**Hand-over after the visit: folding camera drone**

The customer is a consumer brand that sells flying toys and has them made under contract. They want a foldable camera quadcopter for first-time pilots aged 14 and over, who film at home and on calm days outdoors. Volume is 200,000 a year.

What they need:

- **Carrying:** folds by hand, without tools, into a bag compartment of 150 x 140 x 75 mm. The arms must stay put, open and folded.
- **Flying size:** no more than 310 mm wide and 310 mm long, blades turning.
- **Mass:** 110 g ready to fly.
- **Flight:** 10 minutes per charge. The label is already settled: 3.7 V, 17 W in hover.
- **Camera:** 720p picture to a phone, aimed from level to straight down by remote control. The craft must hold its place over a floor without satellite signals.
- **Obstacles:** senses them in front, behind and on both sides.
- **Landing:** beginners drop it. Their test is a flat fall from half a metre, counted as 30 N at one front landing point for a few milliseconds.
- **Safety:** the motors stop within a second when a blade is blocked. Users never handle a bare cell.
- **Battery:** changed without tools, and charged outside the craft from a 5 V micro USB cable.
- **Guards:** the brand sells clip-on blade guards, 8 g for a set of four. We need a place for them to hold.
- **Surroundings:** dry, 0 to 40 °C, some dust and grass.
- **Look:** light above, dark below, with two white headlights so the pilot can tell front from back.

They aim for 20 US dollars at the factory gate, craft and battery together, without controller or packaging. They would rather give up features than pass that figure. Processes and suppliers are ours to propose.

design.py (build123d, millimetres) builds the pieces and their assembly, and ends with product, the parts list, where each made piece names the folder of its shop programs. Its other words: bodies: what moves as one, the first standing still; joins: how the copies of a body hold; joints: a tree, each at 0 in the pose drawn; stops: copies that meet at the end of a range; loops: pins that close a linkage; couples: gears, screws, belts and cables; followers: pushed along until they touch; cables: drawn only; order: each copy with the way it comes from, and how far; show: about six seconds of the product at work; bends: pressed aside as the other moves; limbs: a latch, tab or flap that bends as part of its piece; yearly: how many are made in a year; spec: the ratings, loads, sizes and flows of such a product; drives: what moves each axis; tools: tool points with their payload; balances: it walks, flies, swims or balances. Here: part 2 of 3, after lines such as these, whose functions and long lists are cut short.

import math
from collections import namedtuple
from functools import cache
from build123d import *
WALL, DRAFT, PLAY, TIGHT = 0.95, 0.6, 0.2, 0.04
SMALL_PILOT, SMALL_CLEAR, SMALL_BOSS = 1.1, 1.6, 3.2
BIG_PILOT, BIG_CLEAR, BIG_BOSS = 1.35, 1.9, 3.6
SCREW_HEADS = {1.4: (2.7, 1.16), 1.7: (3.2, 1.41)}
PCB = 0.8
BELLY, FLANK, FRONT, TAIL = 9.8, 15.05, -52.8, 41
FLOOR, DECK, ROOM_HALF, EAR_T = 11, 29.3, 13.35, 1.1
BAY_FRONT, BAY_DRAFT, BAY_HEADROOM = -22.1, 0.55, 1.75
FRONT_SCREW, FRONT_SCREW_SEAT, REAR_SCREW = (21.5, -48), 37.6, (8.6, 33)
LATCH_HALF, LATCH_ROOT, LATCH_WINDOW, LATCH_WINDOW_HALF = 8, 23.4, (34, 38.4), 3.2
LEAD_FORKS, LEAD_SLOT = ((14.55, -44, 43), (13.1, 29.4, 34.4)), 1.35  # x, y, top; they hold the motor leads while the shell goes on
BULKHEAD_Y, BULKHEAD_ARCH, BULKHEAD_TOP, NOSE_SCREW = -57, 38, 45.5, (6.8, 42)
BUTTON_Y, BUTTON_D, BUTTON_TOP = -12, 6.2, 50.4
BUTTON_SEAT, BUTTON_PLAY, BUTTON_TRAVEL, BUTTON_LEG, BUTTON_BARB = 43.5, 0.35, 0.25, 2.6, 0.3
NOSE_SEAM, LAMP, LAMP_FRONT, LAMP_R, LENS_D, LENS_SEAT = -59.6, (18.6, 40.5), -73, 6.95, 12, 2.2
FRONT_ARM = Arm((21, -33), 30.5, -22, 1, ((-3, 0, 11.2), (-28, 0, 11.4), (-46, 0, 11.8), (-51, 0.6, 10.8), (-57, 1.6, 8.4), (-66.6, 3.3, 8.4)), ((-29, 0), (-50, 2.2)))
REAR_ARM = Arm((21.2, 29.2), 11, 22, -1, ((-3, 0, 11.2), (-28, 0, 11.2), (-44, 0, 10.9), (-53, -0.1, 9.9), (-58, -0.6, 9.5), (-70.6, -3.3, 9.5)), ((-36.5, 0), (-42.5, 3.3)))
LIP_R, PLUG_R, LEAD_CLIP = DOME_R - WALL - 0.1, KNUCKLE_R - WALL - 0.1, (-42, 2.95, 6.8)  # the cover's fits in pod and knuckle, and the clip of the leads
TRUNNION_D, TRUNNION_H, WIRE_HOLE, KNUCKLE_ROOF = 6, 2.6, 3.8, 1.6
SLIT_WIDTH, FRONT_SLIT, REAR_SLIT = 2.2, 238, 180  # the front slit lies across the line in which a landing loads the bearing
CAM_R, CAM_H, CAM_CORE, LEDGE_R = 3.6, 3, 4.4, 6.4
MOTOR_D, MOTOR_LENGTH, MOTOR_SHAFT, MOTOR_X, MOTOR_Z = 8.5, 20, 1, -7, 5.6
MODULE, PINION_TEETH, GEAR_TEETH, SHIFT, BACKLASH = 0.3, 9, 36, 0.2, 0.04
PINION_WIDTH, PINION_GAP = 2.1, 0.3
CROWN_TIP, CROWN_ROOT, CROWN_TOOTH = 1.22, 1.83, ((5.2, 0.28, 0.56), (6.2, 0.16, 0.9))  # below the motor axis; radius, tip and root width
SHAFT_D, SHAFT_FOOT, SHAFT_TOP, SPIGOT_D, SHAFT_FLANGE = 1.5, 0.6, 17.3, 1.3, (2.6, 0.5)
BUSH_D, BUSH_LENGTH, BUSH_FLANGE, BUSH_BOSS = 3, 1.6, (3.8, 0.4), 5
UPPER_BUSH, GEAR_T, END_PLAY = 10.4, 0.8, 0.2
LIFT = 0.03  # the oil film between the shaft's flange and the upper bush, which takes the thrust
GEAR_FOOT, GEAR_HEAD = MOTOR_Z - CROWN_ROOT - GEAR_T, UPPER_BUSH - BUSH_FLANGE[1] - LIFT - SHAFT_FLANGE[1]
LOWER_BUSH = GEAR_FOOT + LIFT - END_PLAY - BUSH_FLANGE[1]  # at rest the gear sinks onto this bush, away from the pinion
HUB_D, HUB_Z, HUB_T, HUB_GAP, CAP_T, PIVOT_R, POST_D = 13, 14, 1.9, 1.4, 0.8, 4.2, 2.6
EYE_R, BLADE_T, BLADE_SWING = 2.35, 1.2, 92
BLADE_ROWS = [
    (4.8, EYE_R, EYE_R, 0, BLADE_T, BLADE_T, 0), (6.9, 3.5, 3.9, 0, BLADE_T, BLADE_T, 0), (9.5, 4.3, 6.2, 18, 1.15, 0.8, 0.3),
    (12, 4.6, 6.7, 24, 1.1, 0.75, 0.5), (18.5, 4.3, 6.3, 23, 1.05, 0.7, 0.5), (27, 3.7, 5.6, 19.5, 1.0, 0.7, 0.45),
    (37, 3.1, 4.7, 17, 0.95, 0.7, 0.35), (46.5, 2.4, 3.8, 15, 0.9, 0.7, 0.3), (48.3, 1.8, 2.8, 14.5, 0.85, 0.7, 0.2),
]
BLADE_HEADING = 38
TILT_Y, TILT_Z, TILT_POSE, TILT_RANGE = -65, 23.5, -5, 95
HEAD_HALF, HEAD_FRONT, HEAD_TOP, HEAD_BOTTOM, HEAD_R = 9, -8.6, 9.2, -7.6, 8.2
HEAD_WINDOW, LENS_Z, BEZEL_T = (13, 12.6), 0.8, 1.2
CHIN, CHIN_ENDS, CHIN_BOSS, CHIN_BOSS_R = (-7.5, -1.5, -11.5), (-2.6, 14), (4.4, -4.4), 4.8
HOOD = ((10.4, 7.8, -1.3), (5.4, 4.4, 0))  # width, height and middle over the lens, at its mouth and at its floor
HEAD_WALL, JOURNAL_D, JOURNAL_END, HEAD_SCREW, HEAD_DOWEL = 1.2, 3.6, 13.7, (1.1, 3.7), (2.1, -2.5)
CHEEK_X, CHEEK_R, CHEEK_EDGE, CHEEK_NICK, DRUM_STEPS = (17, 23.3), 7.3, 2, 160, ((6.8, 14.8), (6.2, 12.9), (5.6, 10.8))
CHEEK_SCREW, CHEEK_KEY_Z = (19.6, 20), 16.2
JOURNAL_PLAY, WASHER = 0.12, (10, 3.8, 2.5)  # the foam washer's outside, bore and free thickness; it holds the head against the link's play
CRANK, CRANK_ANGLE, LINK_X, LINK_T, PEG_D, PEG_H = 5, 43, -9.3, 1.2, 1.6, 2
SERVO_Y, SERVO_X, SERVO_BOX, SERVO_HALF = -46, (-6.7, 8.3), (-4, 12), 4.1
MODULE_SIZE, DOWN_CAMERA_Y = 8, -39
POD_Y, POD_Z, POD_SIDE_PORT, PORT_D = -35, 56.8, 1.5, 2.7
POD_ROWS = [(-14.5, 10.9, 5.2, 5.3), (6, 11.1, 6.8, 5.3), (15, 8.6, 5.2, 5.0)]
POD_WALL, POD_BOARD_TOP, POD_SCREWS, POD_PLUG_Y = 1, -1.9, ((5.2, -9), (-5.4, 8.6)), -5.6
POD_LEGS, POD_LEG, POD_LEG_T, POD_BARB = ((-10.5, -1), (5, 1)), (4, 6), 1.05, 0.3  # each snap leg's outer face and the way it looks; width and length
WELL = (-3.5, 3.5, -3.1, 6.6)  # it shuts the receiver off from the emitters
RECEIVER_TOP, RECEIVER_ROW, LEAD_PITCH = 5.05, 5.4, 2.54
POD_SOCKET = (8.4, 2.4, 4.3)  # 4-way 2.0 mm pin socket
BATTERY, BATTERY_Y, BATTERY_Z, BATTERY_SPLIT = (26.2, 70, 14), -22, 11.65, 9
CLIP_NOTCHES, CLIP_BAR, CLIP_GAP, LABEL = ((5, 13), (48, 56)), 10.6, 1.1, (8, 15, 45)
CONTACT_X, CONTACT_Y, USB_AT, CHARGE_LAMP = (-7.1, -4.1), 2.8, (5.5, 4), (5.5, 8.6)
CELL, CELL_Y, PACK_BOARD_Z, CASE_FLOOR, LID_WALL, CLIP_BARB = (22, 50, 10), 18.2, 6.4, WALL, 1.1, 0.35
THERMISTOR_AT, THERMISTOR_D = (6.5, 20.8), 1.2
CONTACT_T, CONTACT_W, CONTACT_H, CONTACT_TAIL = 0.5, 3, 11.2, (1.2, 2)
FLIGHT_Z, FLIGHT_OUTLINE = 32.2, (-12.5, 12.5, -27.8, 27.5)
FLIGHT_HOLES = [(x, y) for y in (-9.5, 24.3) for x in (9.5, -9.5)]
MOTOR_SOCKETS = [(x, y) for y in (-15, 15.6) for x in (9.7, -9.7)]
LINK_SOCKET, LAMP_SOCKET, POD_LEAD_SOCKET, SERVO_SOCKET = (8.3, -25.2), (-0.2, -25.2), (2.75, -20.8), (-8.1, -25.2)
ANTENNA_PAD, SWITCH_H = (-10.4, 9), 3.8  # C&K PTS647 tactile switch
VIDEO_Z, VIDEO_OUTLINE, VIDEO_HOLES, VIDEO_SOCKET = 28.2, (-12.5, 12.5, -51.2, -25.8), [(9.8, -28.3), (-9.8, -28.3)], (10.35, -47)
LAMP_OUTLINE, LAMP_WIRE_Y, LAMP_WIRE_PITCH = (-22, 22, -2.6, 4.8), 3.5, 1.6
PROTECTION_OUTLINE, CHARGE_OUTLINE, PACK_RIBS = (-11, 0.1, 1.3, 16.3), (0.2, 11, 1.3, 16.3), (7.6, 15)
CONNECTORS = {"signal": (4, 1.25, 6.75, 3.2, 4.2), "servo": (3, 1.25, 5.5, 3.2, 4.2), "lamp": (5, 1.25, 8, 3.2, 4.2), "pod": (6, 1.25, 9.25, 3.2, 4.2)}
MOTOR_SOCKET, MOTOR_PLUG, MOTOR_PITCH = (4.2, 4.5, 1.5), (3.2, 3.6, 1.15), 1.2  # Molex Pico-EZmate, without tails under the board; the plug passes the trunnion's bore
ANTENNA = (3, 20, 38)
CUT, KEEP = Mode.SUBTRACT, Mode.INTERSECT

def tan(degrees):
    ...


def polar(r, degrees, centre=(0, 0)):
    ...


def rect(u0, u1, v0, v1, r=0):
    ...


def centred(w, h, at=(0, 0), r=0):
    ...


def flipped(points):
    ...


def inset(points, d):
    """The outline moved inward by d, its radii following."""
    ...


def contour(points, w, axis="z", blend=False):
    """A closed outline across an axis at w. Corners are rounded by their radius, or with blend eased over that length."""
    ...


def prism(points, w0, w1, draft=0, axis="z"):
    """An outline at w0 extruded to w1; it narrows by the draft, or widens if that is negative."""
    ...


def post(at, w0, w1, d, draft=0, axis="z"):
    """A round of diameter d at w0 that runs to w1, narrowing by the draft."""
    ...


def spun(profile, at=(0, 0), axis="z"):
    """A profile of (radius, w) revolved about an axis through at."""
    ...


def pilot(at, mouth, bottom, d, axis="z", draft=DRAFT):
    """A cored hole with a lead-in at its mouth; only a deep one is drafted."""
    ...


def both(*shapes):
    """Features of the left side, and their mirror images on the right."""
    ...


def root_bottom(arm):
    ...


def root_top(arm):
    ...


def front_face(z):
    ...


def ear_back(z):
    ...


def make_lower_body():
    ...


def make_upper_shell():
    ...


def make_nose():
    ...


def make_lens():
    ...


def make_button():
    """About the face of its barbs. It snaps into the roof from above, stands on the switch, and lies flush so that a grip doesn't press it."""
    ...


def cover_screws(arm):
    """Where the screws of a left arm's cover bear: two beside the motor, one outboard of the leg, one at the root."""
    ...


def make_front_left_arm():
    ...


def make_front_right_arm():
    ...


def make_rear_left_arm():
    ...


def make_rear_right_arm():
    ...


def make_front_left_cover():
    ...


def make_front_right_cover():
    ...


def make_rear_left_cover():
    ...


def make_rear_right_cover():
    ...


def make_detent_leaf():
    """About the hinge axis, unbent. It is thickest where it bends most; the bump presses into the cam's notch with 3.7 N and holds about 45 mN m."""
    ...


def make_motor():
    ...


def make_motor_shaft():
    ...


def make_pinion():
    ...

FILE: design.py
def make_crown_gear():
    """About the motor's axis height, teeth up. It is pressed on from below, up to the shaft's flange."""
    rim, foot, head = CROWN_TOOTH[1][0], GEAR_FOOT - MOTOR_Z, GEAR_HEAD - MOTOR_Z
    tooth = Solid.make_loft([contour([(-tip / 2, -CROWN_TIP), (tip / 2, -CROWN_TIP), (root / 2, -CROWN_ROOT), (-root / 2, -CROWN_ROOT)], r, "x") for r, tip, root in CROWN_TOOTH], ruled=True)
    with BuildPart() as gear:
        add([post((0, 0), foot, -CROWN_ROOT, 2 * rim + 0.2), post((0, 0), foot, head, 3.3, DRAFT)])
        with PolarLocations(0, GEAR_TEETH, start_angle=180 / GEAR_TEETH):
            add(tooth)
        with PolarLocations(3.5, 5):
            Cylinder(0.85, 10, mode=CUT)
        add(pilot((0, 0), head, foot, SHAFT_D - TIGHT, draft=0), mode=CUT)
    return gear.part


def shaft_profile(flange=SHAFT_FLANGE):
    r, step, end, seat = SHAFT_D / 2, HUB_Z - 0.3 - SHAFT_FOOT, SHAFT_TOP - SHAFT_FOOT, GEAR_HEAD - SHAFT_FOOT
    return [(0, 0), (r - 0.15, 0), (r, 0.2), (r, seat), (flange[0] / 2, seat), (flange[0] / 2, seat + flange[1]), (r, seat + flange[1]),
            (r, step - 0.25), (SPIGOT_D / 2, step), (SPIGOT_D / 2, end - 0.2), (SPIGOT_D / 2 - 0.15, end), (0, end)]


def make_rotor_shaft():
    """Knurled under gear and hub; the hub's end is stepped down so that its knurl passes the bush."""
    with BuildPart() as shaft:
        add(spun(shaft_profile()))
    return shaft.part


def make_bush():
    with BuildPart() as bush:
        add([post((0, 0), 0, -BUSH_LENGTH, BUSH_D), post((0, 0), 0, BUSH_FLANGE[1], BUSH_FLANGE[0])])
        Hole(SHAFT_D / 2 + 0.02)
    return bush.part


def make_hub():
    """It is pressed on until the floor of its bore meets the shaft's end."""
    top = HUB_T + HUB_GAP
    with BuildPart() as hub:
        add(post((0, 0), 0, HUB_T, HUB_D))
        add([post((0, 0), 0, HUB_T - 0.9, HUB_D - 1.8) - prism(centred(HUB_D, 3.2), 0, HUB_T)], mode=CUT)  # cored on each side of the bar that takes the screws
        add([post((way * PIVOT_R, 0), HUB_T, top, POST_D) for way in (1, -1)])
        add(prism(centred(3.4, 8.6), HUB_T, top))  # the blades' stop
        add(spun([(0, top), (1.6, top), (1.6, top + CAP_T - 0.3), (1.3, top + CAP_T), (0, top + CAP_T)]))
        add([post((0, way * 2.7), HUB_T, top, 1.5) for way in (1, -1)], mode=CUT)
        add([pilot((way * PIVOT_R, 0), top, 0, SMALL_PILOT) for way in (1, -1)] + [pilot((0, 0), 0, SHAFT_TOP - HUB_Z, SPIGOT_D - TIGHT, draft=0)], mode=CUT)
    return hub.part


def make_hub_cap():
    r = HUB_D / 2
    with BuildPart() as cap:
        add(spun([(1.9, 0), (r, 0), (r, CAP_T - 0.1), (r - 0.4, CAP_T + 0.3), (r - 0.7, CAP_T + 0.3), (r - 1, CAP_T), (2.8, CAP_T), (2.5, CAP_T + 0.3), (1.7, CAP_T + 0.3), (1.7, 0.2)]))
        with GridLocations(2 * PIVOT_R, 0, 2, 1):
            Hole(SMALL_CLEAR / 2)
    return cap.part


def chord(row, lift=0, swell=0):
    """Leading edge, control point and trailing edge of one face of a blade."""
    span, lead, trail, angle, _, _, camber = row
    middle = (lead - trail) / 2
    return [Vector(span, lead, lead * tan(angle) + lift), Vector(span, middle, middle * tan(angle) + 2 * (camber + swell) - lift), Vector(span, -trail, -trail * tan(angle) + lift)]


@cache
def make_blade_b():
    """For the rotors that turn anticlockwise."""
    sections = []
    for row in BLADE_ROWS:
        back, face = (chord(row, way * row[5] / 2, way * row[4] / 2) for way in (1, -1))
        sections.append(Wire([Edge.make_bezier(*back), Edge.make_line(back[2], face[2]), Edge.make_bezier(*face[::-1]), Edge.make_line(face[0], back[0])]))
    with BuildPart() as blade:
        with BuildSketch():
            Circle(EYE_R)
            Rectangle(BLADE_ROWS[0][0], 2 * EYE_R, align=(Align.MIN, Align.CENTER))
            Circle((POST_D + PLAY) / 2, mode=CUT)
        extrude(amount=BLADE_T / 2, both=True)
        add(Solid.make_loft(sections, ruled=True))
    return blade.part


def make_blade_a():
    """For the rotors that turn clockwise."""
    return mirror(make_blade_b(), Plane.XZ)


# ---------------------------------------------------------------- camera

HEAD_OUTLINE = [(HEAD_FRONT, HEAD_BOTTOM, 1.5), (HEAD_R, HEAD_BOTTOM, 7), (HEAD_R, HEAD_TOP, 8), (HEAD_FRONT, HEAD_TOP, 1.5)]
FACE_Y = HEAD_FRONT + HEAD_WALL
MODULE_Y = FACE_Y + 3


def head_openings(side):
    """The window, and the slot for the 6 mm neck of the ribbon."""
    return [prism(centred(3, HEAD_WINDOW[1], (HEAD_FRONT, LENS_Z)), 0, side * HEAD_WINDOW[0] / 2, DRAFT, "x"), prism(centred(4, 1.5, (HEAD_R - 0.5, 0)), 0, side * 3.3, DRAFT, "x")]


def head_half(side):
    """What the two halves of the camera head share; side is 1 for the left."""
    chin_end = CHIN_ENDS[side > 0]
    with BuildPart() as half:
        add(Solid.make_loft([contour(inset(HEAD_OUTLINE, d), side * x, "x") for x, d in ((0, 0), (HEAD_HALF - 0.7, 0.1), (HEAD_HALF, 0.8))], ruled=True))
        add(prism(rect(*CHIN[:2], CHIN[2], HEAD_BOTTOM + 0.5, 1.2), 0, chin_end, DRAFT, "x"))
        if side > 0:
            add(spun([(0, CHIN[2] + 0.15), (CHIN_BOSS_R, CHIN[2] + 0.15, 1.4), (CHIN_BOSS_R, HEAD_BOTTOM + 0.3, 1.4), (0, HEAD_BOTTOM + 0.3)], CHIN_BOSS) & prism(rect(0, 12, -12, CHIN_BOSS[1]), -13, 0))
        add(prism(inset(HEAD_OUTLINE, HEAD_WALL), 0, side * (HEAD_HALF - HEAD_WALL), DRAFT, "x"), mode=CUT)
        add(prism(rect(CHIN[0] + HEAD_WALL, CHIN[1] - HEAD_WALL, CHIN[2] + HEAD_WALL, HEAD_BOTTOM - 0.5, 0.5), 0, chin_end - side * HEAD_WALL, DRAFT, "x"), mode=CUT)
        add(head_openings(side), mode=CUT)
        # The screw boss also backs the camera module; trunnion
        add(post(HEAD_SCREW, 0, side * (HEAD_HALF - 0.5), 4.9, -DRAFT, "x"))
        r = JOURNAL_D / 2
        add(spun([(0, side * (HEAD_HALF - 0.5)), (r, side * (HEAD_HALF - 0.5)), (r, side * (JOURNAL_END - 2.6)), (r - 0.03, side * (JOURNAL_END - 0.3)), (r - 0.3, side * JOURNAL_END), (0, side * JOURNAL_END)], axis="x"))
    return half.part


def make_camera_left():
    with BuildPart() as half:
        add(head_half(1))
        add(post(HEAD_DOWEL, 0, HEAD_HALF - 0.5, BIG_BOSS, -DRAFT, "x"))
        add([pilot(HEAD_SCREW, 0, 6, SMALL_PILOT, "x"), pilot(HEAD_DOWEL, 0, 3, 1.5, "x")], mode=CUT)
    return half.part


def make_camera_right():
    crank = polar(CRANK, 180 + CRANK_ANGLE - TILT_POSE)
    with BuildPart() as half:
        add(head_half(-1))
        add([post(HEAD_DOWEL, 0, 0.5 - HEAD_HALF, 2.4, -DRAFT, "x"), post(HEAD_DOWEL, 0, 1.8, 1.4, 2, "x")])
        add([post(HEAD_SCREW, -WALL, -HEAD_HALF, 2.9, -DRAFT, "x"), post(HEAD_SCREW, 0, -2, SMALL_CLEAR, axis="x")], mode=CUT)
        add(pilot(crank, -HEAD_HALF, 2 - HEAD_HALF, PEG_D + 0.1, "x"), mode=CUT)
    return half.part


def make_camera_face():
    """The dark plate in the head's window; it holds the camera module and has the lens hood."""
    w, h = HEAD_WINDOW
    with BuildPart() as face:
        add(prism(centred(w + 1.8, h + 1, (0, LENS_Z), 1), FACE_Y + 0.12, FACE_Y + 1.2, axis="y"))
        add(prism(centred(w - 0.2, h - 0.3, (0, LENS_Z), 1), FACE_Y + 0.2, HEAD_FRONT + 0.4, axis="y"))
        add(prism(rect(2.8 - w / 2, w / 2 - 0.9, LENS_Z + 3, LENS_Z + h / 2 - 0.8, 0.8), HEAD_FRONT + 0.5, HEAD_FRONT - 0.3, axis="y"))
        add(prism(centred(MODULE_SIZE + 2.3, MODULE_SIZE + 2.3, (0, LENS_Z), 0.5), FACE_Y + 1, FACE_Y + 4, axis="y"))
        add(prism(centred(MODULE_SIZE + 0.1, MODULE_SIZE + 0.1, (0, LENS_Z)), FACE_Y + 1.1, FACE_Y + 5, axis="y"), mode=CUT)
        add(Solid.make_loft([contour(centred(wide, high, (0, LENS_Z + up), 0.4), y, "y") for (wide, high, up), y in zip(HOOD, (HEAD_FRONT + 0.4, FACE_Y + 0.15))], ruled=True), mode=CUT)
        add(post((0, LENS_Z), FACE_Y + 1.2, FACE_Y, 2.6, -35, "y"), mode=CUT)
    return face.part


def make_bezel():
    w, h = HEAD_WINDOW
    outline = rect(0.3 - HEAD_HALF, HEAD_HALF - 0.3, HEAD_BOTTOM + 0.2, HEAD_TOP - 0.2, 3)
    with BuildPart() as bezel:
        add(prism(outline, HEAD_FRONT, HEAD_FRONT - BEZEL_T, 20, "y"))
        *window, (x, z, _) = centred(w - 0.2, h - 0.2, (0, LENS_Z), 1.6)
        add(prism([*window, (x + 2.4, z, 1), (x, LENS_Z - 1, 1)], HEAD_FRONT + 0.1, HEAD_FRONT - BEZEL_T - 0.1, -15, "y"), mode=CUT)
        add(post((x - 0.1, z - 0.6), HEAD_FRONT - BEZEL_T + 0.25, HEAD_FRONT - 2, 1, axis="y"), mode=CUT)
    return bezel.part


def make_camera_module():
    """Looks along -Z from the front of its lens."""
    with BuildPart() as module:
        add([post((0, 0), 0, 1.9, 5.6), prism(centred(MODULE_SIZE, MODULE_SIZE), 1.9, 4.9)])
        add(post((0, 0), 0, 0.3, 2.2), mode=CUT)
    return module.part


def cheek_outline():
    back = lambda z: (front_face(TILT_Z + z) - TILT_Y, z)
    return [(-CHEEK_R, CHEEK_R + 0.6, CHEEK_R), (-CHEEK_R, -9.6, 4.5), (back(-12.5)[0] + 1, -12.9), (back(5)[0] + 1, 5.2)], back


def cheek_form(wall=0):
    """The left cheek with its round outer edge, or the room a wall inside it."""
    outline, back = cheek_outline()
    inner, outer = CHEEK_X
    rows = [(inner, wall), *((outer - CHEEK_EDGE + rise, CHEEK_EDGE + 0.1 - out) for out, rise in (polar(CHEEK_EDGE - wall, 22.5 * k) for k in range(5)))]
    sections = []
    for x, d in rows:
        section = inset(outline, d)
        rear = [(back(z)[0] + (0.5 if not wall else -wall - 0.2 * (d - wall) - (x - inner) * tan(DRAFT)), z) for _, z, _ in section[2:]]
        sections.append(contour([*section[:2], *rear], x, "x"))
    return Solid.make_loft(sections, ruled=True)


@cache
def make_left_cheek():
    """About the tilt axis."""
    outline, back = cheek_outline()
    inner, outer = CHEEK_X
    screw = (CHEEK_SCREW[0], CHEEK_SCREW[1] - TILT_Z)
    seat = back(screw[1])[0]
    with BuildPart() as cheek:
        add(cheek_form())
        add(prism([back(-14), (20, -14), (20, 9), back(9)], 0, 30, axis="x"), mode=CUT)
        add(cheek_form(1.1), mode=CUT)
        # Stepped drum with the trunnion's bearing in it
        starts = [outer - 1, *(end for _, end in DRUM_STEPS)]
        steps = [p for (r, end), start in zip(DRUM_STEPS, starts) for p in ((r + (start - end) * tan(0.8), start), (r, end, 0.3))]
        add(spun([(4.35, outer - 1), *steps, (4.5, steps[-1][1])], axis="x") & (cheek_form(0.5) + prism(centred(20, 20), 0, outer - CHEEK_EDGE - 0.2, axis="x")))
        add(post((0, 0), steps[-1][1], outer - 0.5, JOURNAL_D + 2.2, -DRAFT, "x"))
        add([pilot((0, 0), steps[-1][1], JOURNAL_END + LIFT, JOURNAL_D + JOURNAL_PLAY, "x"), post((0, 0), JOURNAL_END, outer - WALL, 2.4, DRAFT, "x")], mode=CUT)
        add(post(polar(CHEEK_R - 0.3, CHEEK_NICK), outer - 1.9, outer + 1, 3, -2, "x"), mode=CUT)
        # Screw boss, and the key that slides into the notch in the body's ear
        add(prism(rect(5, seat - 0.5, screw[1] - 1.7, screw[1] + 1.7), inner, outer - 0.8, -DRAFT, "x"))
        add(pilot(screw, seat + 0.02, seat - 5.4, BIG_PILOT, "y"), mode=CUT)
        add(prism(centred(BIG_CLEAR - 0.05, 2, (screw[0], CHEEK_KEY_Z - TILT_Z), 0.3), seat - 0.5, seat + 1, axis="y"))
    return cheek.part


def make_right_cheek():
    """Its finger keeps the link's pegs in their holes."""
    y = front_face(TILT_Z) - TILT_Y - 1.2
    with BuildPart() as cheek:
        add(mirror(make_left_cheek(), Plane.YZ, mode=Mode.PRIVATE))
        add(prism(rect(y - 1.6, y, CHEEK_SCREW[1] - TILT_Z - 1.6, CHEEK_SCREW[1] - TILT_Z + 1.6), -CHEEK_X[0] - 0.2, LINK_X - LINK_T - PLAY, DRAFT, "x"))
    return cheek.part


def make_tilt_washer():
    with BuildPart() as washer:
        Cylinder(WASHER[0] / 2, WASHER[2], align=(Align.CENTER, Align.CENTER, Align.MIN))
        Hole(WASHER[1] / 2)
    return washer.part


def make_tilt_link():
    """About its front peg; the pegs point along Z."""
    length = SERVO_Y - TILT_Y
    with BuildPart() as link:
        with BuildSketch():
            SlotCenterPoint((0, length / 2), (0, 0), 2.2)
            with Locations((0, 0), (0, length)):
                Circle(1.4)
        extrude(amount=-LINK_T)
        add([spun([(0, 0), (PEG_D / 2, 0), (PEG_D / 2, PEG_H - 0.3), (PEG_D / 2 - 0.2, PEG_H), (0, PEG_H)], (0, y)) for y in (0, length)])
    return link.part


def make_servo():
    """About its output axis, which points along -X."""
    with BuildPart() as case:
        add(prism(rect(*SERVO_BOX, -SERVO_HALF, SERVO_HALF, 0.4), *SERVO_X, axis="x"))
        add(prism(rect(SERVO_BOX[0] - 1.4, SERVO_BOX[1] + 1.4, -SERVO_HALF, SERVO_HALF), -MODULE_SIZE / 2, 1 - MODULE_SIZE / 2, axis="x"))
        add(post((0, 0), SERVO_X[0], SERVO_X[0] - 1, 6, axis="x"))
        add(post((0, 0), SERVO_X[0] + 2, SERVO_X[0] - 1, 3.06, axis="x"), mode=CUT)
    return case.part


def make_servo_horn():
    pin = polar(CRANK, 180 + CRANK_ANGLE)
    with BuildPart() as horn:
        with BuildSketch(Plane.YZ.offset(LINK_X + PLAY)):
            Circle(2.2)
            SlotCenterPoint((pin[0] / 2, pin[1] / 2), pin, 3)
            with Locations(pin):
                Circle(PEG_D / 2 + 0.05, mode=CUT)
        extrude(amount=1.2)
        add(post((0, 0), LINK_X + 1, SERVO_X[0] + 1.95, 3, axis="x"))
    return horn.part


# ---------------------------------------------------------------- obstacle sensor pod

def pod_form(side, wall=0):
    """The upper (1) or lower (-1) half of the pod, or the room in it."""
    sections = []
    for y, half, *heights in POD_ROWS:
        h, rim = heights[side < 0] - wall, -0.3 * bool(wall)
        points = [(half - wall, side * rim), (half - wall - 0.25, side * h, 4.7 - wall)]
        sections.append(contour(points + flipped(points), y, "y"))
    front, back = POD_ROWS[0][0] + 1.6 * wall + 0.01, POD_ROWS[-1][0] - 1.15 * wall - 0.01
    return Solid.make_loft(sections, ruled=True) & prism([(front, -side), (back, -side), (back - 0.4, 8 * side), (front + 0.2, 8 * side)], -12, 12, axis="x")


def pod_half(side):
    front, half = POD_ROWS[0][:2]
    top, bottom = POD_ROWS[0][2:]
    with BuildPart() as shell:
        add(pod_form(side))
        add(prism(rect(1.1 - half, half - 1.1, 1.1 - bottom, top - 1.1, 3.7), front - 1, front + 0.5, axis="y"), mode=CUT)
        add(spun([(0, front + 1), (2.55, front + 1), (2.4, front - 2.6, 0.3), (0, front - 2.6)], axis="y"))
        add(both(spun([(0, half - 0.9), (2.9, half - 0.9), (2.7, half + 1.1, 0.4), (0, half + 1.1)], (POD_SIDE_PORT, 0), "x")))
        add(prism(centred(40, 50), 0, -4 * side), mode=CUT)
        add([pod_form(side, POD_WALL), post((0, 0), -20, 20, PORT_D, axis="y"), post((POD_SIDE_PORT, 0), -15, 15, PORT_D, axis="x")], mode=CUT)
    return shell.part


def make_pod_cover():
    """Opaque; the well stands on the board, so that the receiver sees only what comes back through the hole on top."""
    room = pod_form(1, WALL / 2) + prism(centred(20, 24), -3, 1)
    with BuildPart() as cover:
        add(pod_half(1))
        add([post(at, POD_BOARD_TOP, 7, SMALL_BOSS, -DRAFT) & room for at in POD_SCREWS])
        add((prism(inset(rect(*WELL), -1.1), POD_BOARD_TOP, 7, -DRAFT) - prism(rect(*WELL), POD_BOARD_TOP, 7, DRAFT)) & room)
        add([pilot(at, POD_BOARD_TOP, 3.4, SMALL_PILOT) for at in POD_SCREWS], mode=CUT)
        add(spun([(0, 4), (2.1, 4), (2.1, 5.7), (2.9, 6.9), (0, 6.9)]), mode=CUT)
    return cover.part


def pod_leg(y, way):
    """It is longer than the plug's pins, and its 55 degree barb lets the pod go at a pull of 5 to 10 N."""
    (width, length), root = POD_LEG, -POD_ROWS[0][3]
    lean, barb = length * tan(DRAFT), POD_BARB + 0.05
    side = [(-POD_LEG_T, 0.5), (0, 0.5), (lean, 0.03 - length), (lean + barb, 0.03 - length - barb / tan(55)), (lean + barb, -length - 0.6), (-0.2, -length - 1.7), (lean + 0.02 - POD_LEG_T, -length - 1.7)]
    return prism([(y + way * u, root + z) for u, z in side], -width, width, axis="x") & prism(centred(width, 6, (0, y)), root + 0.5, root - length - 2, DRAFT)


def leg_window(y, way):
    """The hole in the pod's floor over a barb."""
    return rect(-POD_LEG[0] / 2, POD_LEG[0] / 2, *sorted((y, y + way * 1.1)))


def make_pod_base():
    bottom, board = -POD_ROWS[0][3], POD_BOARD_TOP - PCB
    with BuildPart() as base:
        add(pod_half(-1))
        add([post(at, board, bottom + 0.6, 5) for at in POD_SCREWS])
        add([tool for at in POD_SCREWS for tool in (post(at, bottom - 1, board - WALL, 2.9), post(at, bottom, board, SMALL_CLEAR))], mode=CUT)
        add([prism(leg_window(*leg), bottom - 1, board) for leg in POD_LEGS], mode=CUT)
        add([pod_leg(*leg) for leg in POD_LEGS])
        add(prism(centred(POD_SOCKET[0], POD_SOCKET[1], (0, POD_PLUG_Y)), bottom - 1, board), mode=CUT)
    return base.part


def make_emitter():
    """A side-looking infrared LED, shining along X from the front of its block."""
    with BuildPart() as led:
        add(prism(rect(-2, 0, -2.2, 2.2), POD_BOARD_TOP, 1.7))
        add(spun([(0, 0), (1.25, 0), (1.25, 2.9, 1.1), (0, 2.9)], axis="x"))
    return led.part

def make_receiver():
    """Vishay Minicast package, on its back with its lens up and its leads bent down to the board."""
    back, row = RECEIVER_TOP - 2.8, RECEIVER_ROW
    lead = [(4, back + 1.2), (row + 0.2, back + 1.2, 0.7), (row + 0.2, POD_BOARD_TOP), (row - 0.2, POD_BOARD_TOP), (row - 0.2, back + 0.8, 0.3), (4, back + 0.8)]
    with BuildPart() as receiver:
        add([prism(rect(-2.5, 2.5, -2.6, 4.35), back, RECEIVER_TOP), spun([(0, back + 1), (2, back + 1), (2, RECEIVER_TOP + 2, 1.95), (0, RECEIVER_TOP + 2)])])
        add([prism(lead, k * LEAD_PITCH - 0.25, k * LEAD_PITCH + 0.25, axis="x") for k in (-1, 0, 1)])
        add(prism(rect(-LEAD_PITCH - 0.25, LEAD_PITCH + 0.25, 3.9, 4.35), back + 0.8, back + 1.2))
    return receiver.part


POD_PINS = [(2 * k - 3, 0) for k in range(4)]


def make_pod_plug():
    with BuildPart() as header:
        add([prism(centred(8, 2), 0, -2), *(prism(centred(0.5, 0.5, at), -2, -6) for at in POD_PINS)])
    return header.part


def make_pod_socket():
    with BuildPart() as socket:
        add(prism(centred(*POD_SOCKET[:2]), 0, -POD_SOCKET[2]))
        add([prism(centred(0.5 - TIGHT, 0.5, at), 0, -3.8) for at in POD_PINS], mode=CUT)
    return socket.part


# ---------------------------------------------------------------- battery

def case_side(y):
    """The case widens toward its tail as the bay does, so that it has no more play there than in front."""
    return BATTERY[0] / 2 + y * tan(BAY_DRAFT)


CASE_SIDE = [(case_side(y), y, 1.3) for y in (0, BATTERY[1])]
CASE_PLAN = CASE_SIDE + flipped(CASE_SIDE)
CLIPS = [(case_side((y0 + y1) / 2) - LID_WALL - 0.08, y0, y1) for y0, y1 in CLIP_NOTCHES]  # each hook's outer face, and its notch


def contact_window():
    return prism(centred(7.6, 8, (sum(CONTACT_X) / 2, 2.4), 0.4), BATTERY_SPLIT, BATTERY[2] + 1, -1)


def clip_notches(end):
    """The tray's notches, in which the hooks stand, or the lid's, which leave a bar for them to catch."""
    start, depth = (CLIP_BAR, 0.05) if end else (CLIP_BAR + 0.2, 0)
    return both(*(prism(rect(face - depth, 16, y0, y1), start, end + math.copysign(0.1, end - start), -DRAFT) for face, y0, y1 in CLIPS))


def case_half(end, wall):
    """A tray from the split to end."""
    way = math.copysign(1, end - BATTERY_SPLIT)
    with BuildPart() as half:
        add(prism(CASE_PLAN, BATTERY_SPLIT, end, DRAFT))
        chamfer(half.faces().sort_by(Axis.Z)[-(way > 0)].edges(), 0.4)
        add(prism(inset(CASE_PLAN, wall), BATTERY_SPLIT, end - way * wall, DRAFT), mode=CUT)
        add(clip_notches(end), mode=CUT)
    return half.part


def make_battery_tray():
    back, side, catch = CHARGE_OUTLINE[3] + 0.1, CHARGE_OUTLINE[1], LATCH_WINDOW[1] - BATTERY_Y
    lean, tip = (CLIP_BAR + 0.2) * tan(DRAFT), BELLY - BATTERY_Z
    hook = [(-lean, 0), (0, CLIP_BAR + 0.03), (CLIP_BARB + 0.08, CLIP_BAR + 0.03), (CLIP_BARB + 0.08, CLIP_BAR + 0.5), (-0.1, CLIP_BAR + 1.9), (0.02 - WALL, CLIP_BAR + 1.9), (-lean - WALL, 0)]
    with BuildPart() as tray:
        add(case_half(0, WALL))
        add(both(*(prism([(face + x, z) for x, z in hook], y0, y1, axis="y") & prism(rect(0, 16, y0 + CLIP_GAP, y1 - CLIP_GAP), 0, BATTERY[2], DRAFT) for face, y0, y1 in CLIPS)))
        # The rib before the cell, and the seats of the boards
        add(prism(rect(-12.8, 12.8, back, back + 1.05), 0.8, PACK_BOARD_Z + PCB, DRAFT))
        add(both(*(prism(rect(x, 12.7, y - 0.55, y + 0.55), 0.8, top, DRAFT) for y in (3, 14.6) for x, top in ((side - 1.2, PACK_BOARD_Z), (side + 0.03, PACK_BOARD_Z + PCB)))))
        add([prism(centred(3.4, 1.2, (CHARGE_OUTLINE[0], y)), 0.8, PACK_BOARD_Z, DRAFT) for y in PACK_RIBS])
        # Latch barb, 30 degrees in and 55 out; runners that take up the bay's draft; a lip to pull by
        add(prism([(catch - 5.05, 0.2), (catch - 1.5, tip), (catch - 0.87, tip), (catch + 0.57, 0.2)], -2.3, 2.3, axis="x"))
        add(both(prism([(catch - 5.4, 0.2), (catch - 3.4, -0.6), (catch + 2, -0.6), (catch + 2.5, 0.2)], 11, 12, axis="x")))
        add(prism(rect(-9, 9, BATTERY[1] - 2.2, BATTERY[1] - 1, 0.5), 0.2, -1.5, 2))
    return tray.part


def make_battery_lid():
    top, side = BATTERY[2], CHARGE_OUTLINE[1]
    with BuildPart() as lid:
        add(case_half(top, LID_WALL))
        # Ribs that hold the boards down, and a peg in each corner that locates the lid in the tray
        add(both(prism(rect(side - 1.2, side - 0.1, 14, 15.2), PACK_BOARD_Z + PCB, top - 0.8, -DRAFT), prism(rect(side - 0.3, 12.7, 14.1, 15.1), BATTERY_SPLIT, top - 0.8, -DRAFT)))
        add([prism(centred(1.8, 1.2, (CHARGE_OUTLINE[0], y)), PACK_BOARD_Z + PCB, top - 0.8, -DRAFT) for y in PACK_RIBS])
        pegs = prism(inset(CASE_PLAN, WALL + 0.05), BATTERY_SPLIT - 0.9, BATTERY_SPLIT) + prism(inset(CASE_PLAN, WALL / 2), BATTERY_SPLIT, top - 0.8)
        add(both(*(pegs & prism(centred(4.2, 4.2, corner[:2]), BATTERY_SPLIT - 1, top, -DRAFT) for corner in CASE_SIDE)))
        add(prism(rect(-LABEL[0], LABEL[0], *LABEL[1:], 1.5), top - 0.15, top + 1), mode=CUT)
        x, y = USB_AT
        add([prism([(x - 4.1, y - 1.7), (x + 4.1, y - 1.7), (x + 4.1, y + 0.6), (x + 3, y + 1.7), (x - 3, y + 1.7), (x - 4.1, y + 0.6)], top - 1.5, top + 1), post(CHARGE_LAMP, top - 1.5, top + 1, 1.8), contact_window()], mode=CUT)
    return lid.part


def make_thermistor():
    with BuildPart() as bead:
        add(prism(centred(1.8, 3, r=0.8), 0, THERMISTOR_D))
    return bead.part


def make_cell():
    with BuildPart() as cell:
        add(prism(rect(-CELL[0] / 2, CELL[0] / 2, 0, CELL[2], 2.5), 0, CELL[1], axis="y"))
    return cell.part


def make_battery_socket():
    height = BATTERY[2] - PACK_BOARD_Z - PCB - 0.3
    with BuildPart() as socket:
        add(prism(rect(-3.5, 3.5, -1.4, 3.2), 0, height))
        add([prism(centred(CONTACT_T, 4, (x - sum(CONTACT_X) / 2, 0)), 2, height) for x in CONTACT_X], mode=CUT)
    return socket.part


def make_usb_socket():
    """Upright micro USB B receptacle, mouth 6.9 x 1.85."""
    mouth = [(-3.45, -0.92), (3.45, -0.92), (3.45, 0.2), (2.7, 0.93), (-2.7, 0.93), (-3.45, 0.2)]
    with BuildPart() as socket:
        add(prism(inset(mouth, -0.3), 0, 6.4))
        add(prism(mouth, 2.5, 6.4), mode=CUT)
        add(prism(rect(-2.5, 2.5, -0.6, 0), 2.5, 5.5))
    return socket.part


def contact_outline():
    w, (tail, length) = CONTACT_W / 2, CONTACT_TAIL
    side = [(w, -CONTACT_H, 0.8), (w, 0, 0.25), (tail / 2, 0), (tail / 2, length, 0.3)]
    return side + flipped(side)


def make_battery_contact():
    with BuildPart() as contact:
        add(prism(contact_outline(), 0, CONTACT_T))
    return contact.part


FOAMS = {"cell": (18, 40, 2.9), "servo": (12, 12, 0.9)}  # free sizes; the lid and the video board squeeze them by a third


def foam(kind):
    with BuildPart() as pad:
        add(prism(centred(*FOAMS[kind][:2], r=1), 0, FOAMS[kind][2]))
    return pad.part


def make_cell_pad():
    return foam("cell")


def make_servo_pad():
    return foam("servo")


# ---------------------------------------------------------------- boards and small bought parts

POD_OUTLINE = [(-8.7, -12.6, 1), (8.7, -12.6, 1), (8.7, 6, 1), (6, 13, 1), (-6, 13, 1), (-8.7, 6, 1)]
LAMP_HOLES = [(way * NOSE_SCREW[0], NOSE_SCREW[1] - LAMP[1]) for way in (1, -1)]
CONTACT_HOLES = [(x, BATTERY_Y + CONTACT_Y) for x in CONTACT_X]
CONTACT_HOLE_D = 1.4


def board(outline, holes=(), d=SMALL_CLEAR):
    with BuildPart() as bare:
        add(prism(outline, 0, PCB))
        for at in holes:
            add(post(at, 0, PCB, d), mode=CUT)
    return bare.part


def make_flight_board():
    with BuildPart() as bare:
        add(board(rect(*FLIGHT_OUTLINE, 1), FLIGHT_HOLES))
        add([post(at, 0, PCB, CONTACT_HOLE_D) for at in CONTACT_HOLES], mode=CUT)
    return bare.part


def make_video_board():
    return board(rect(*VIDEO_OUTLINE, 1), VIDEO_HOLES)


def make_lamp_board():
    return board(rect(*LAMP_OUTLINE, 1), LAMP_HOLES, BIG_CLEAR)


def make_pod_board():
    return board(POD_OUTLINE, POD_SCREWS)


def make_protection_board():
    return board(rect(*PROTECTION_OUTLINE, 0.6))


def make_charge_board():
    return board(rect(*CHARGE_OUTLINE, 0.6))


def make_socket(kind):
    _, _, length, width, height = CONNECTORS[kind]
    with BuildPart() as socket:
        add(prism(centred(length, width), 0, height))
        add([prism(centred(length - 1, width - 1), 1.2, height), prism(centred(1.6, 1, (0, width / 2 - 0.3)), 1.2, height)], mode=CUT)
    return socket.part


def make_plug(kind):
    _, _, length, width, height = CONNECTORS[kind]
    with BuildPart() as plug:
        add([prism(centred(length - 1 + TIGHT, width - 1), 1.2, height), prism(centred(1.5, 1, (0, width / 2 - 0.5)), 1.6, height), prism(centred(length - 0.2, width - 0.6), height, height + 0.9)])
    return plug.part


def make_motor_socket():
    """The plug drops in from above, and its leads leave along -Y."""
    (width, length, height), plug = MOTOR_SOCKET, MOTOR_PLUG
    with BuildPart() as socket:
        add(prism(centred(width, length), 0, height))
        add([prism(centred(*plug[:2]), height - plug[2], height), prism(centred(MOTOR_PITCH + 1, 2, (0, -length / 2)), height - plug[2], height)], mode=CUT)
    return socket.part


def make_motor_plug():
    width, length, height = MOTOR_PLUG
    with BuildPart() as plug:
        add(prism(centred(width + TIGHT, length), MOTOR_SOCKET[2] - height, MOTOR_SOCKET[2]))
    return plug.part


def make_switch():
    with BuildPart() as case:
        add(prism(centred(4.5, 4.5), 0, 2.6))
        add(post((0, 0), 0.8 - BUTTON_TRAVEL, 2.6, 2.26), mode=CUT)
    return case.part


def make_switch_plunger():
    with BuildPart() as plunger:
        add(post((0, 0), 0.8, SWITCH_H, 2.2))
    return plunger.part


def make_antenna():
    with BuildPart() as sleeve:
        add(post((0, 0), -ANTENNA[1] / 2, ANTENNA[1] / 2, ANTENNA[0], axis="x"))
    return sleeve.part


def make_screw(d, length):
    head, height = SCREW_HEADS[d]
    with BuildPart() as screw:
        add(spun([(0, -length), (0.15, -length), (d / 2, 0.8 * d - length), (d / 2, 0), (head / 2, 0), (head / 2, 0.58 * height), (0.35 * head, height), (0, height)]))
        for size in ((0.55 * head, 0.35), (0.35, 0.55 * head)):
            add(prism(centred(*size), 0.4 * height, height), mode=CUT)
    return screw.part


# ---------------------------------------------------------------- places

Corner = namedtuple("Corner", "name arm side spin")  # spin: 1 anticlockwise from above
CORNERS = [Corner("front left", FRONT_ARM, 1, -1), Corner("front right", FRONT_ARM, -1, 1), Corner("rear left", REAR_ARM, 1, 1), Corner("rear right", REAR_ARM, -1, -1)]


def heading(c):
    return c.arm.heading if c.side > 0 else 180 - c.arm.heading


def hinge_place(c, z):
    return Location((c.side * c.arm.hinge[0], c.arm.hinge[1], z))


def arm_place(c):
    x, y, _ = c.arm.rows[-1]
    return hinge_place(c, c.arm.level) * Rot(0, 0, heading(c)) * Pos(-x, -c.side * y)


def motor_place(c):
    return arm_place(c) * Location((MOTOR_X, 0, MOTOR_Z), (0, 90, 0))


def hub_place(c):
    return arm_place(c) * Location((0, 0, HUB_Z), (0, 0, BLADE_HEADING - heading(c)))


def blade_places(c):
    return [hub_place(c) * Rot(0, 0, turn) * Pos(PIVOT_R, 0, HUB_T + HUB_GAP / 2) for turn in (0, 180)]


UP = Rot(180, 0, 0)
HEAD = Location((0, TILT_Y, TILT_Z), (TILT_POSE, 0, 0))
POD = Pos(0, POD_Y, POD_Z)
PACK = Pos(0, BATTERY_Y, BATTERY_Z)
FLIGHT_TOP = FLIGHT_Z + PCB
CRANK_PIN = polar(CRANK, 180 + CRANK_ANGLE, (TILT_Y, TILT_Z))
MOTOR_PLUGS = [Location((x, y, FLIGHT_TOP), (0, 0, 180 * (y > 0))) for x, y in MOTOR_SOCKETS]
SIGNAL_PLUGS = [Pos(*LINK_SOCKET, FLIGHT_TOP), Location((*VIDEO_SOCKET, VIDEO_Z + PCB), (0, 0, 90))]
EMITTERS = [((8.5, POD_SIDE_PORT), 0), ((0, 12.4), 90), ((-8.5, POD_SIDE_PORT), 180), ((0, -12.4), 270)]
BAY_CEILING = BATTERY_Z + BATTERY[2] + PLAY + BAY_HEADROOM + (REAR_SCREW[1] - BAY_FRONT - 1.6) * tan(BAY_DRAFT)

if __name__ == "__main__":
    motor, motor_shaft, pinion, crown_gear, rotor_shaft, bush = make_motor(), make_motor_shaft(), make_pinion(), make_crown_gear(), make_rotor_shaft(), make_bush()
    hub, hub_cap, blade_a, blade_b, leaf, lens, module, emitter, contact = make_hub(), make_hub_cap(), make_blade_a(), make_blade_b(), make_detent_leaf(), make_lens(), make_camera_module(), make_emitter(), make_battery_contact()
    small_screw, long_screw, body_screw = make_screw(1.4, 4), make_screw(1.4, 5), make_screw(1.7, 6)
    sockets, plugs = ({kind: make(kind) for kind in CONNECTORS} for make in (make_socket, make_plug))
    motor_socket, motor_plug = make_motor_socket(), make_motor_plug()
    assembly = Compound(children=[
        Location() * make_lower_body(),  # Lower body-1
        Location() * make_upper_shell(),  # Upper shell-1
        Location() * make_nose(),  # Nose-1
        *[Location((way * LAMP[0], LAMP_FRONT + LENS_SEAT, LAMP[1]), (90, 0, 0)) * lens for way in (1, -1)],  # Lens
        Pos(0, BUTTON_Y, BUTTON_SEAT - BUTTON_PLAY) * make_button(),  # Button-1
        arm_place(CORNERS[0]) * make_front_left_arm(),  # Front left arm-1
        arm_place(CORNERS[1]) * make_front_right_arm(),  # Front right arm-1
        arm_place(CORNERS[2]) * make_rear_left_arm(),  # Rear left arm-1
        arm_place(CORNERS[3]) * make_rear_right_arm(),  # Rear right arm-1
        arm_place(CORNERS[0]) * make_front_left_cover(),  # Front left cover-1
        arm_place(CORNERS[1]) * make_front_right_cover(),  # Front right cover-1
        arm_place(CORNERS[2]) * make_rear_left_cover(),  # Rear left cover-1
        arm_place(CORNERS[3]) * make_rear_right_cover(),  # Rear right cover-1
        *[arm_place(c) * Pos(x, c.side * y, z) * UP * small_screw for c in CORNERS for x, y, z in cover_screws(c.arm)],  # Cover screw
        *[hinge_place(c, root_bottom(c.arm) - CAM_H - 0.1) * Rot(0, 0, 90 - 90 * c.side) * leaf for c in CORNERS],  # Detent leaf
        *[motor_place(c) * motor for c in CORNERS],  # Motor
        *[motor_place(c) * motor_shaft for c in CORNERS],  # Motor shaft
        *[motor_place(c) * Pos(0, 0, PINION_GAP) * pinion for c in CORNERS],  # Pinion
        *[arm_place(c) * Pos(0, 0, MOTOR_Z) * crown_gear for c in CORNERS],  # Crown gear
        *[arm_place(c) * Pos(0, 0, SHAFT_FOOT) * rotor_shaft for c in CORNERS],  # Rotor shaft
        *[arm_place(c) * place * bush for c in CORNERS for place in (Pos(0, 0, UPPER_BUSH) * UP, Pos(0, 0, LOWER_BUSH))],  # Bush
        *[hub_place(c) * hub for c in CORNERS],  # Hub
        *[hub_place(c) * Pos(0, 0, HUB_T + HUB_GAP) * hub_cap for c in CORNERS],  # Hub cap
        *[hub_place(c) * Pos(way * PIVOT_R, 0, HUB_T + HUB_GAP + CAP_T) * small_screw for c in CORNERS for way in (1, -1)],  # Hub screw
        *[place * blade_a for c in CORNERS if c.spin < 0 for place in blade_places(c)],  # Blade A
        *[place * blade_b for c in CORNERS if c.spin > 0 for place in blade_places(c)],  # Blade B
        HEAD * make_camera_left(),  # Camera left-1
        HEAD * make_camera_right(),  # Camera right-1
        HEAD * make_camera_face(),  # Camera face-1
        HEAD * make_bezel(),  # Bezel-1
        HEAD * Location((0, FACE_Y + 1.1, LENS_Z), (-90, 0, 0)) * module,  # Front camera-1
        HEAD * Location((-WALL, *HEAD_SCREW), (0, -90, 0)) * long_screw,  # Long screw-1
        Pos(0, TILT_Y, TILT_Z) * make_left_cheek(),  # Left cheek-1
        Pos(0, TILT_Y, TILT_Z) * make_right_cheek(),  # Right cheek-1
        HEAD * Location((HEAD_HALF, 0, 0), (0, 90, 0)) * make_tilt_washer(),  # Tilt washer-1
        Location((LINK_X, *CRANK_PIN), (0, 90, 0)) * make_tilt_link(),  # Tilt link-1
        Pos(0, SERVO_Y, TILT_Z) * make_servo(),  # Servo-1
        Pos(0, SERVO_Y, TILT_Z) * make_servo_horn(),  # Servo horn-1
        Pos(1, SERVO_Y + 4, TILT_Z + SERVO_HALF) * make_servo_pad(),  # Servo pad-1
        Pos(0, DOWN_CAMERA_Y, FLOOR) * module,  # Downward camera-1
        Pos(0, 0, VIDEO_Z) * make_video_board(),  # Video board-1
        Pos(0, 0, FLIGHT_Z) * make_flight_board(),  # Flight board-1
        Location((0, BULKHEAD_Y - 0.04, LAMP[1]), (90, 0, 0)) * make_lamp_board(),  # Lamp board-1
        *[Pos(x, y, z + PCB) * small_screw for holes, z in ((VIDEO_HOLES, VIDEO_Z), (FLIGHT_HOLES, FLIGHT_Z)) for x, y in holes],  # Board screw
        *[Plane((x - CONTACT_T / 2, y, FLIGHT_Z), x_dir=(0, 1, 0), z_dir=(1, 0, 0)).location * contact for x, y in CONTACT_HOLES],  # Battery contact
        *[place * motor_socket for place in MOTOR_PLUGS],  # Motor socket
        *[place * motor_plug for place in MOTOR_PLUGS],  # Motor plug
        *[place * sockets["signal"] for place in SIGNAL_PLUGS],  # Signal socket
        *[place * plugs["signal"] for place in SIGNAL_PLUGS],  # Signal plug
        Pos(*LAMP_SOCKET, FLIGHT_TOP) * sockets["lamp"],  # Lamp socket-1
        Pos(*LAMP_SOCKET, FLIGHT_TOP) * plugs["lamp"],  # Lamp plug-1
        Pos(*POD_LEAD_SOCKET, FLIGHT_TOP) * sockets["pod"],  # Pod lead socket-1
        Pos(*POD_LEAD_SOCKET, FLIGHT_TOP) * plugs["pod"],  # Pod lead plug-1
        Pos(*SERVO_SOCKET, FLIGHT_TOP) * sockets["servo"],  # Servo socket-1
        Pos(*SERVO_SOCKET, FLIGHT_TOP) * plugs["servo"],  # Servo plug-1
        Pos(0, BUTTON_Y, FLIGHT_TOP) * make_switch(),  # Switch-1
        Pos(0, BUTTON_Y, FLIGHT_TOP) * make_switch_plunger(),  # Switch plunger-1
        Pos(0, ANTENNA[2], DECK + ANTENNA[0] / 2) * make_antenna(),  # Antenna-1
        *[Location((way * CHEEK_SCREW[0], ear_back(CHEEK_SCREW[1] + 1), CHEEK_SCREW[1]), (-90, 0, 0)) * body_screw for way in (1, -1)],  # Body screw
        *[Location((way * NOSE_SCREW[0], BULKHEAD_Y + 1.21, NOSE_SCREW[1]), (-90, 0, 0)) * body_screw for way in (1, -1)],  # Body screw
        *[Pos(way * x, y, z) * UP * body_screw for x, y, z in ((*FRONT_SCREW, FRONT_SCREW_SEAT), (*REAR_SCREW, BAY_CEILING)) for way in (1, -1)],  # Body screw
        POD * make_pod_cover(),  # Pod cover-1
        POD * make_pod_base(),  # Pod base-1
        POD * Pos(0, 0, POD_BOARD_TOP - PCB) * make_pod_board(),  # Pod board-1
        *[POD * Location((*at, 0), (0, 0, turn)) * emitter for at, turn in EMITTERS],  # Emitter
        POD * make_receiver(),  # Receiver-1
        POD * Pos(0, POD_PLUG_Y, POD_BOARD_TOP - PCB) * make_pod_plug(),  # Pod plug-1
        POD * Pos(0, POD_PLUG_Y, -POD_ROWS[0][3]) * make_pod_socket(),  # Pod socket-1
        *[POD * Pos(*at, POD_BOARD_TOP - PCB - WALL) * UP * long_screw for at in POD_SCREWS],  # Long screw
        PACK * make_battery_tray(),  # Battery tray-1
        PACK * make_battery_lid(),  # Battery lid-1
        PACK * Pos(0, CELL_Y, CASE_FLOOR) * make_cell(),  # Cell-1
        PACK * Pos(0, CELL_Y + CELL[1] / 2, CASE_FLOOR + CELL[2]) * make_cell_pad(),  # Cell pad-1
        PACK * Pos(*THERMISTOR_AT, CASE_FLOOR + CELL[2]) * make_thermistor(),  # Thermistor-1
        PACK * Pos(0, 0, PACK_BOARD_Z) * make_protection_board(),  # Protection board-1
        PACK * Pos(0, 0, PACK_BOARD_Z) * make_charge_board(),  # Charge board-1
        PACK * Pos(sum(CONTACT_X) / 2, CONTACT_Y, PACK_BOARD_Z + PCB) * make_battery_socket(),  # Battery socket-1
        PACK * Pos(*USB_AT, PACK_BOARD_Z + PCB) * make_usb_socket(),  # Charging socket-1
    ])


# ---------------------------------------------------------------- product

GREY, BLACK, DARK = "#bfc1c3 plastic", "#1b1b1d plastic", "#3c3d40 plastic"


def made(name, material, finish, **more):
    return {name: {"folder": name.lower().replace(" ", "_"), "material": material, "finish": finish, **more}}


def bought(name, what, material, finish, grams):
    return {name: {"bought": what, "material": material, "finish": finish, "grams": grams}}


MOTOR = "coreless brushed DC motor 8520, 8.5 x 20, 3.7 V 2 A, 55000 rpm, knurled shaft, with leads and plug"
SERVO = "2 g micro servo 3.7 V 0.1 A, 20 mN m, with gearbox, potentiometer and horn"
SWITCH = "tactile push switch PTS647, 4.5 x 4.5 x 3.8, 12 V 50 mA, 2.5 N"

pieces = {}
for entry in [
    *(made(name, "ABS", GREY) for name in ("Upper shell", "Nose", "Button", *(f"{c.name.capitalize()} arm" for c in CORNERS))),
    *(made(name, "ABS", BLACK) for name in ("Lower body", "Camera left", "Camera right", "Camera face", *(f"{c.name.capitalize()} cover" for c in CORNERS))),
    *(made(name, "PA6", BLACK) for name in ("Hub", "Hub cap")),
    *(made(name, "ABS", DARK) for name in ("Left cheek", "Right cheek", "Pod base", "Pod cover")),
    *(made(name, "ABS", "#55565a plastic") for name in ("Battery tray", "Battery lid")),
    *(made(name, "PP", DARK) for name in ("Blade A", "Blade B")),
    *(made(name, "acetal (POM)", "white plastic") for name in ("Crown gear", "Tilt link")),
    made("Detent leaf", "acetal (POM)", "white plastic", flexible=True),
    made("Pinion", "PA6", "#e0a030 plastic"),
    made("Bezel", "ABS", "#e6e6e6 plastic"),
    made("Lens", "PC", "clear"),
    made("Rotor shaft", "stainless steel 304", "stainless steel"),
    made("Battery contact", "brass C260", "gold"),
    *(made(name, "foam", "black foam") for name in ("Cell pad", "Servo pad", "Tilt washer")),
    *(made(name, "FR4", "green") for name in ("Flight board", "Video board", "Pod board", "Protection board", "Charge board")),
    made("Lamp board", "FR4", "white"),
    bought("Motor", MOTOR, "steel", "nickel", 4.9),  # two are timed for each direction, told by their leads' colours; plus, red or white, is on the plug's pin 1
    bought("Motor shaft", MOTOR, "steel", "steel", 0.13),
    bought("Bush", "sintered bronze flanged bush 1.5 x 3 x 2, oiled", "bronze", "bronze", 0.08),
    bought("Servo", SERVO, "plastic", "#2848a0 plastic", 1.9),
    bought("Servo horn", SERVO, "plastic", "white plastic", 0.1),
    bought("Front camera", "camera module OV2640 with JPEG encoder, 720p, 3.3 V 60 mA, 8 x 8, with 24-way 0.5 mm pitch ribbon", "plastic", "black plastic", 0.4),
    bought("Downward camera", "optical flow camera module PMW3901 with its own motion processor, SPI, 3.3 V 25 mA, 8 x 8, with 6-way 0.5 mm pitch ribbon", "plastic", "black plastic", 0.4),
    bought("Cell", "lithium polymer cell 102250, 3.7 V 1050 mAh 15 C", "lithium polymer", "aluminium", 20.5),
    bought("Thermistor", "NTC thermistor bead 10k with two leads", "epoxy", "black plastic", 0.03),
    bought("Motor socket", "Molex Pico-EZmate socket 2-way 3 A, surface mount", "PA6", "white plastic", 0.04),
    bought("Motor plug", "Molex Pico-EZmate plug 2-way 3 A", "PA6", "#e8e0c8 plastic", 0.03),
    bought("Signal socket", "Molex PicoBlade socket 4-way 1 A", "PA6", "white plastic", 0.07),
    bought("Signal plug", "Molex PicoBlade plug 4-way 1 A", "PA6", "#e8e0c8 plastic", 0.05),
    bought("Lamp socket", "Molex PicoBlade socket 5-way 1 A", "PA6", "white plastic", 0.08),
    bought("Lamp plug", "Molex PicoBlade plug 5-way 1 A", "PA6", "#e8e0c8 plastic", 0.06),
    bought("Pod lead socket", "Molex PicoBlade socket 6-way 1 A", "PA6", "white plastic", 0.09),
    bought("Pod lead plug", "Molex PicoBlade plug 6-way 1 A", "PA6", "#e8e0c8 plastic", 0.07),
    bought("Servo socket", "Molex PicoBlade socket 3-way 1 A", "PA6", "white plastic", 0.06),
    bought("Servo plug", "Molex PicoBlade plug 3-way 1 A", "PA6", "#e8e0c8 plastic", 0.04),
    bought("Switch", SWITCH, "plastic", "steel", 0.08),
    bought("Switch plunger", SWITCH, "plastic", "black plastic", 0.01),
    bought("Antenna", "2.4 GHz sleeve antenna 3 x 20 with U.FL lead", "brass", "black plastic", 0.5),
    bought("Emitter", "side-looking infrared LED 940 nm, 1.3 V 50 mA 0.07 W", "epoxy", "#15151c plastic", 0.06),
    bought("Receiver", "infrared receiver module TSOP38G36, 36 kHz 3.3 V", "epoxy", "#15151c plastic", 0.25),
    bought("Pod plug", "pin header plug 4-way 2.0 mm 1 A, connector", "PA6", "black plastic", 0.1),
    bought("Pod socket", "pin header socket 4-way 2.0 mm 1 A, connector with lead", "PA6", "black plastic", 0.15),
    bought("Battery socket", "battery blade socket 2-way 3 mm pitch 10 A", "PA6", "black plastic", 0.3),
    bought("Charging socket", "micro USB B socket, upright, 5 V 1 A", "steel", "nickel", 0.3),
    # The screws form their own threads, which lock them. Those of the hubs draw the cap onto the posts and leave the blades free.
    {"Hub screw": {"bought": "TAPPING 1.4x4", "finish": "blackened steel"}, "Cover screw": {"bought": "TAPPING 1.4x4"}, "Board screw": {"bought": "TAPPING 1.4x4"},
     "Long screw": {"bought": "TAPPING 1.4x5"}, "Body screw": {"bought": "TAPPING 1.7x6"}},
]:
    pieces.update(entry)

X, Y, Z = [1, 0, 0], [0, 1, 0], [0, 0, 1]
BACK_X, AHEAD, DOWN = [-1, 0, 0], [0, -1, 0], [0, 0, -1]
BLADE_FOLD, PARK_BIAS, LATCH_BEND = 85, 29, 5
HARD_LANDING = 30  # newtons on a front leg for a few milliseconds, after a flat drop of half a metre


def point(place, *p):
    return [round(v, 3) for v in (place * Pos(*p)).position]


def direction(place, *p):
    return [round(v, 4) for v in ((place * Pos(*p)).position - place.position).normalized()]


def copies(name, first, count):
    return [f"{name}-{first + k}" for k in range(count)]


def put(names, way=None, travel=20):
    step = {"put": [names] if isinstance(names, str) else names}
    return {**step, "from": way, "travel": travel} if way else step


def group(name, steps, way, travel):
    return [{"group": name, "steps": steps}, put(f"@{name}", way, travel)]


def lead(d, colour, *through):
    return {"d": d, "finish": f"{colour} plastic", "through": [list(p) for p in through]}


def parked(c):
    """The rotor's angle and the blades' swing that lay both blades back, about 30 degrees off the arm."""
    turn = c.spin * (heading(c) + 90 + PARK_BIAS * c.side * c.arm.fold - BLADE_HEADING)
    return {f"{c.name} rotor": turn % 360, f"{c.name} blade 1": BLADE_FOLD, f"{c.name} blade 2": -BLADE_FOLD}


def motor_lead(c, socket, colour, way):
    """From the motor's end cap through the arm's clip, up the hollow trunnion, through the body's fork and over to its plug."""
    place, body, (hx, hy, top), (sx, sy, sz) = arm_place(c), f"{c.name} arm", c.arm.rows[-1], cover_screws(c.arm)[-1]
    slant, step = (sy - hy) / (sx - hx), way * LEAD_SLOT / 4
    along = [((MOTOR_X - MOTOR_LENGTH, way * 1.5, MOTOR_Z), (-1, 0, 0)), ((LEAD_CLIP[0] + 2, LEAD_CLIP[1] + LEAD_SLOT / 2 + step, LEAD_CLIP[2] + 1), (-1, 0, 0)),
             ((LEAD_CLIP[0] - 2, LEAD_CLIP[1] + LEAD_SLOT / 2 + step, LEAD_CLIP[2] + 1), (-1, 0, 0)), ((sx, sy + 2.8 + step, sz + 3.4), (-1, -slant, 0)),
             ((hx + 2.7, hy + step, sz + 2.6), (-1, 0, 0)), ((hx, hy + step, top - 0.8), (0, 0, 1))]
    (x, y), crest, (fx, fy, fz) = c.arm.hinge, root_top(c.arm) + TRUNNION_H, LEAD_FORKS[c.arm is REAR_ARM]
    px, py, pz = abs(socket[0]) + c.arm.fold * way * MOTOR_PITCH / 2, socket[1] - c.arm.fold * MOTOR_PLUG[1] / 2, FLIGHT_TOP + 1
    if c.arm is FRONT_ARM:
        out, at = (*polar(1, FRONT_SLIT), 0), polar(step, FRONT_SLIT - 90, (x, y))
        inside = [((*at, crest - 0.2), (0, 0, 1)), ((*polar(2.7, FRONT_SLIT, at), crest + 2.5), out), ((*polar(6, FRONT_SLIT, at), crest + 2.5), out), ((fx, fy + step, fz - 1.6), (-1, 0, -0.3)),
                  ((fx - 3.6 + step, fy + 3.4, fz - 3), (0, 1, -0.3)), ((12.7, -28, pz + 1.6 + step), (0, 1, 0)), ((12.7, -23.4, pz + 1.2 + step), (-0.3, 1, -0.1))]
    else:
        inside = [((x, y + step, crest - 0.8), (0, 0, 1)), ((x - 1.3, y + step, crest + 2), (-1, 0, 0.9)), ((x - 6, y + step, crest + 7.2), (-1, 0, 1.2)), ((fx, fy + step, fz - 1.9), (-1, 0, 1.2)),
                  ((11.4 + step, 25, pz + 2), (0, -1, -0.2))]
    inside.append(((px, py, pz), (0, c.arm.fold, 0)))
    return lead(0.7, colour, *((body, point(place, p[0], c.side * p[1], p[2]), direction(place, d[0], c.side * d[1], d[2])) for p, d in along),
                *(("frame", [round(v, 3) for v in (c.side * p[0], *p[1:])], [round(v, 3) for v in (c.side * d[0], *d[1:])]) for p, d in inside))
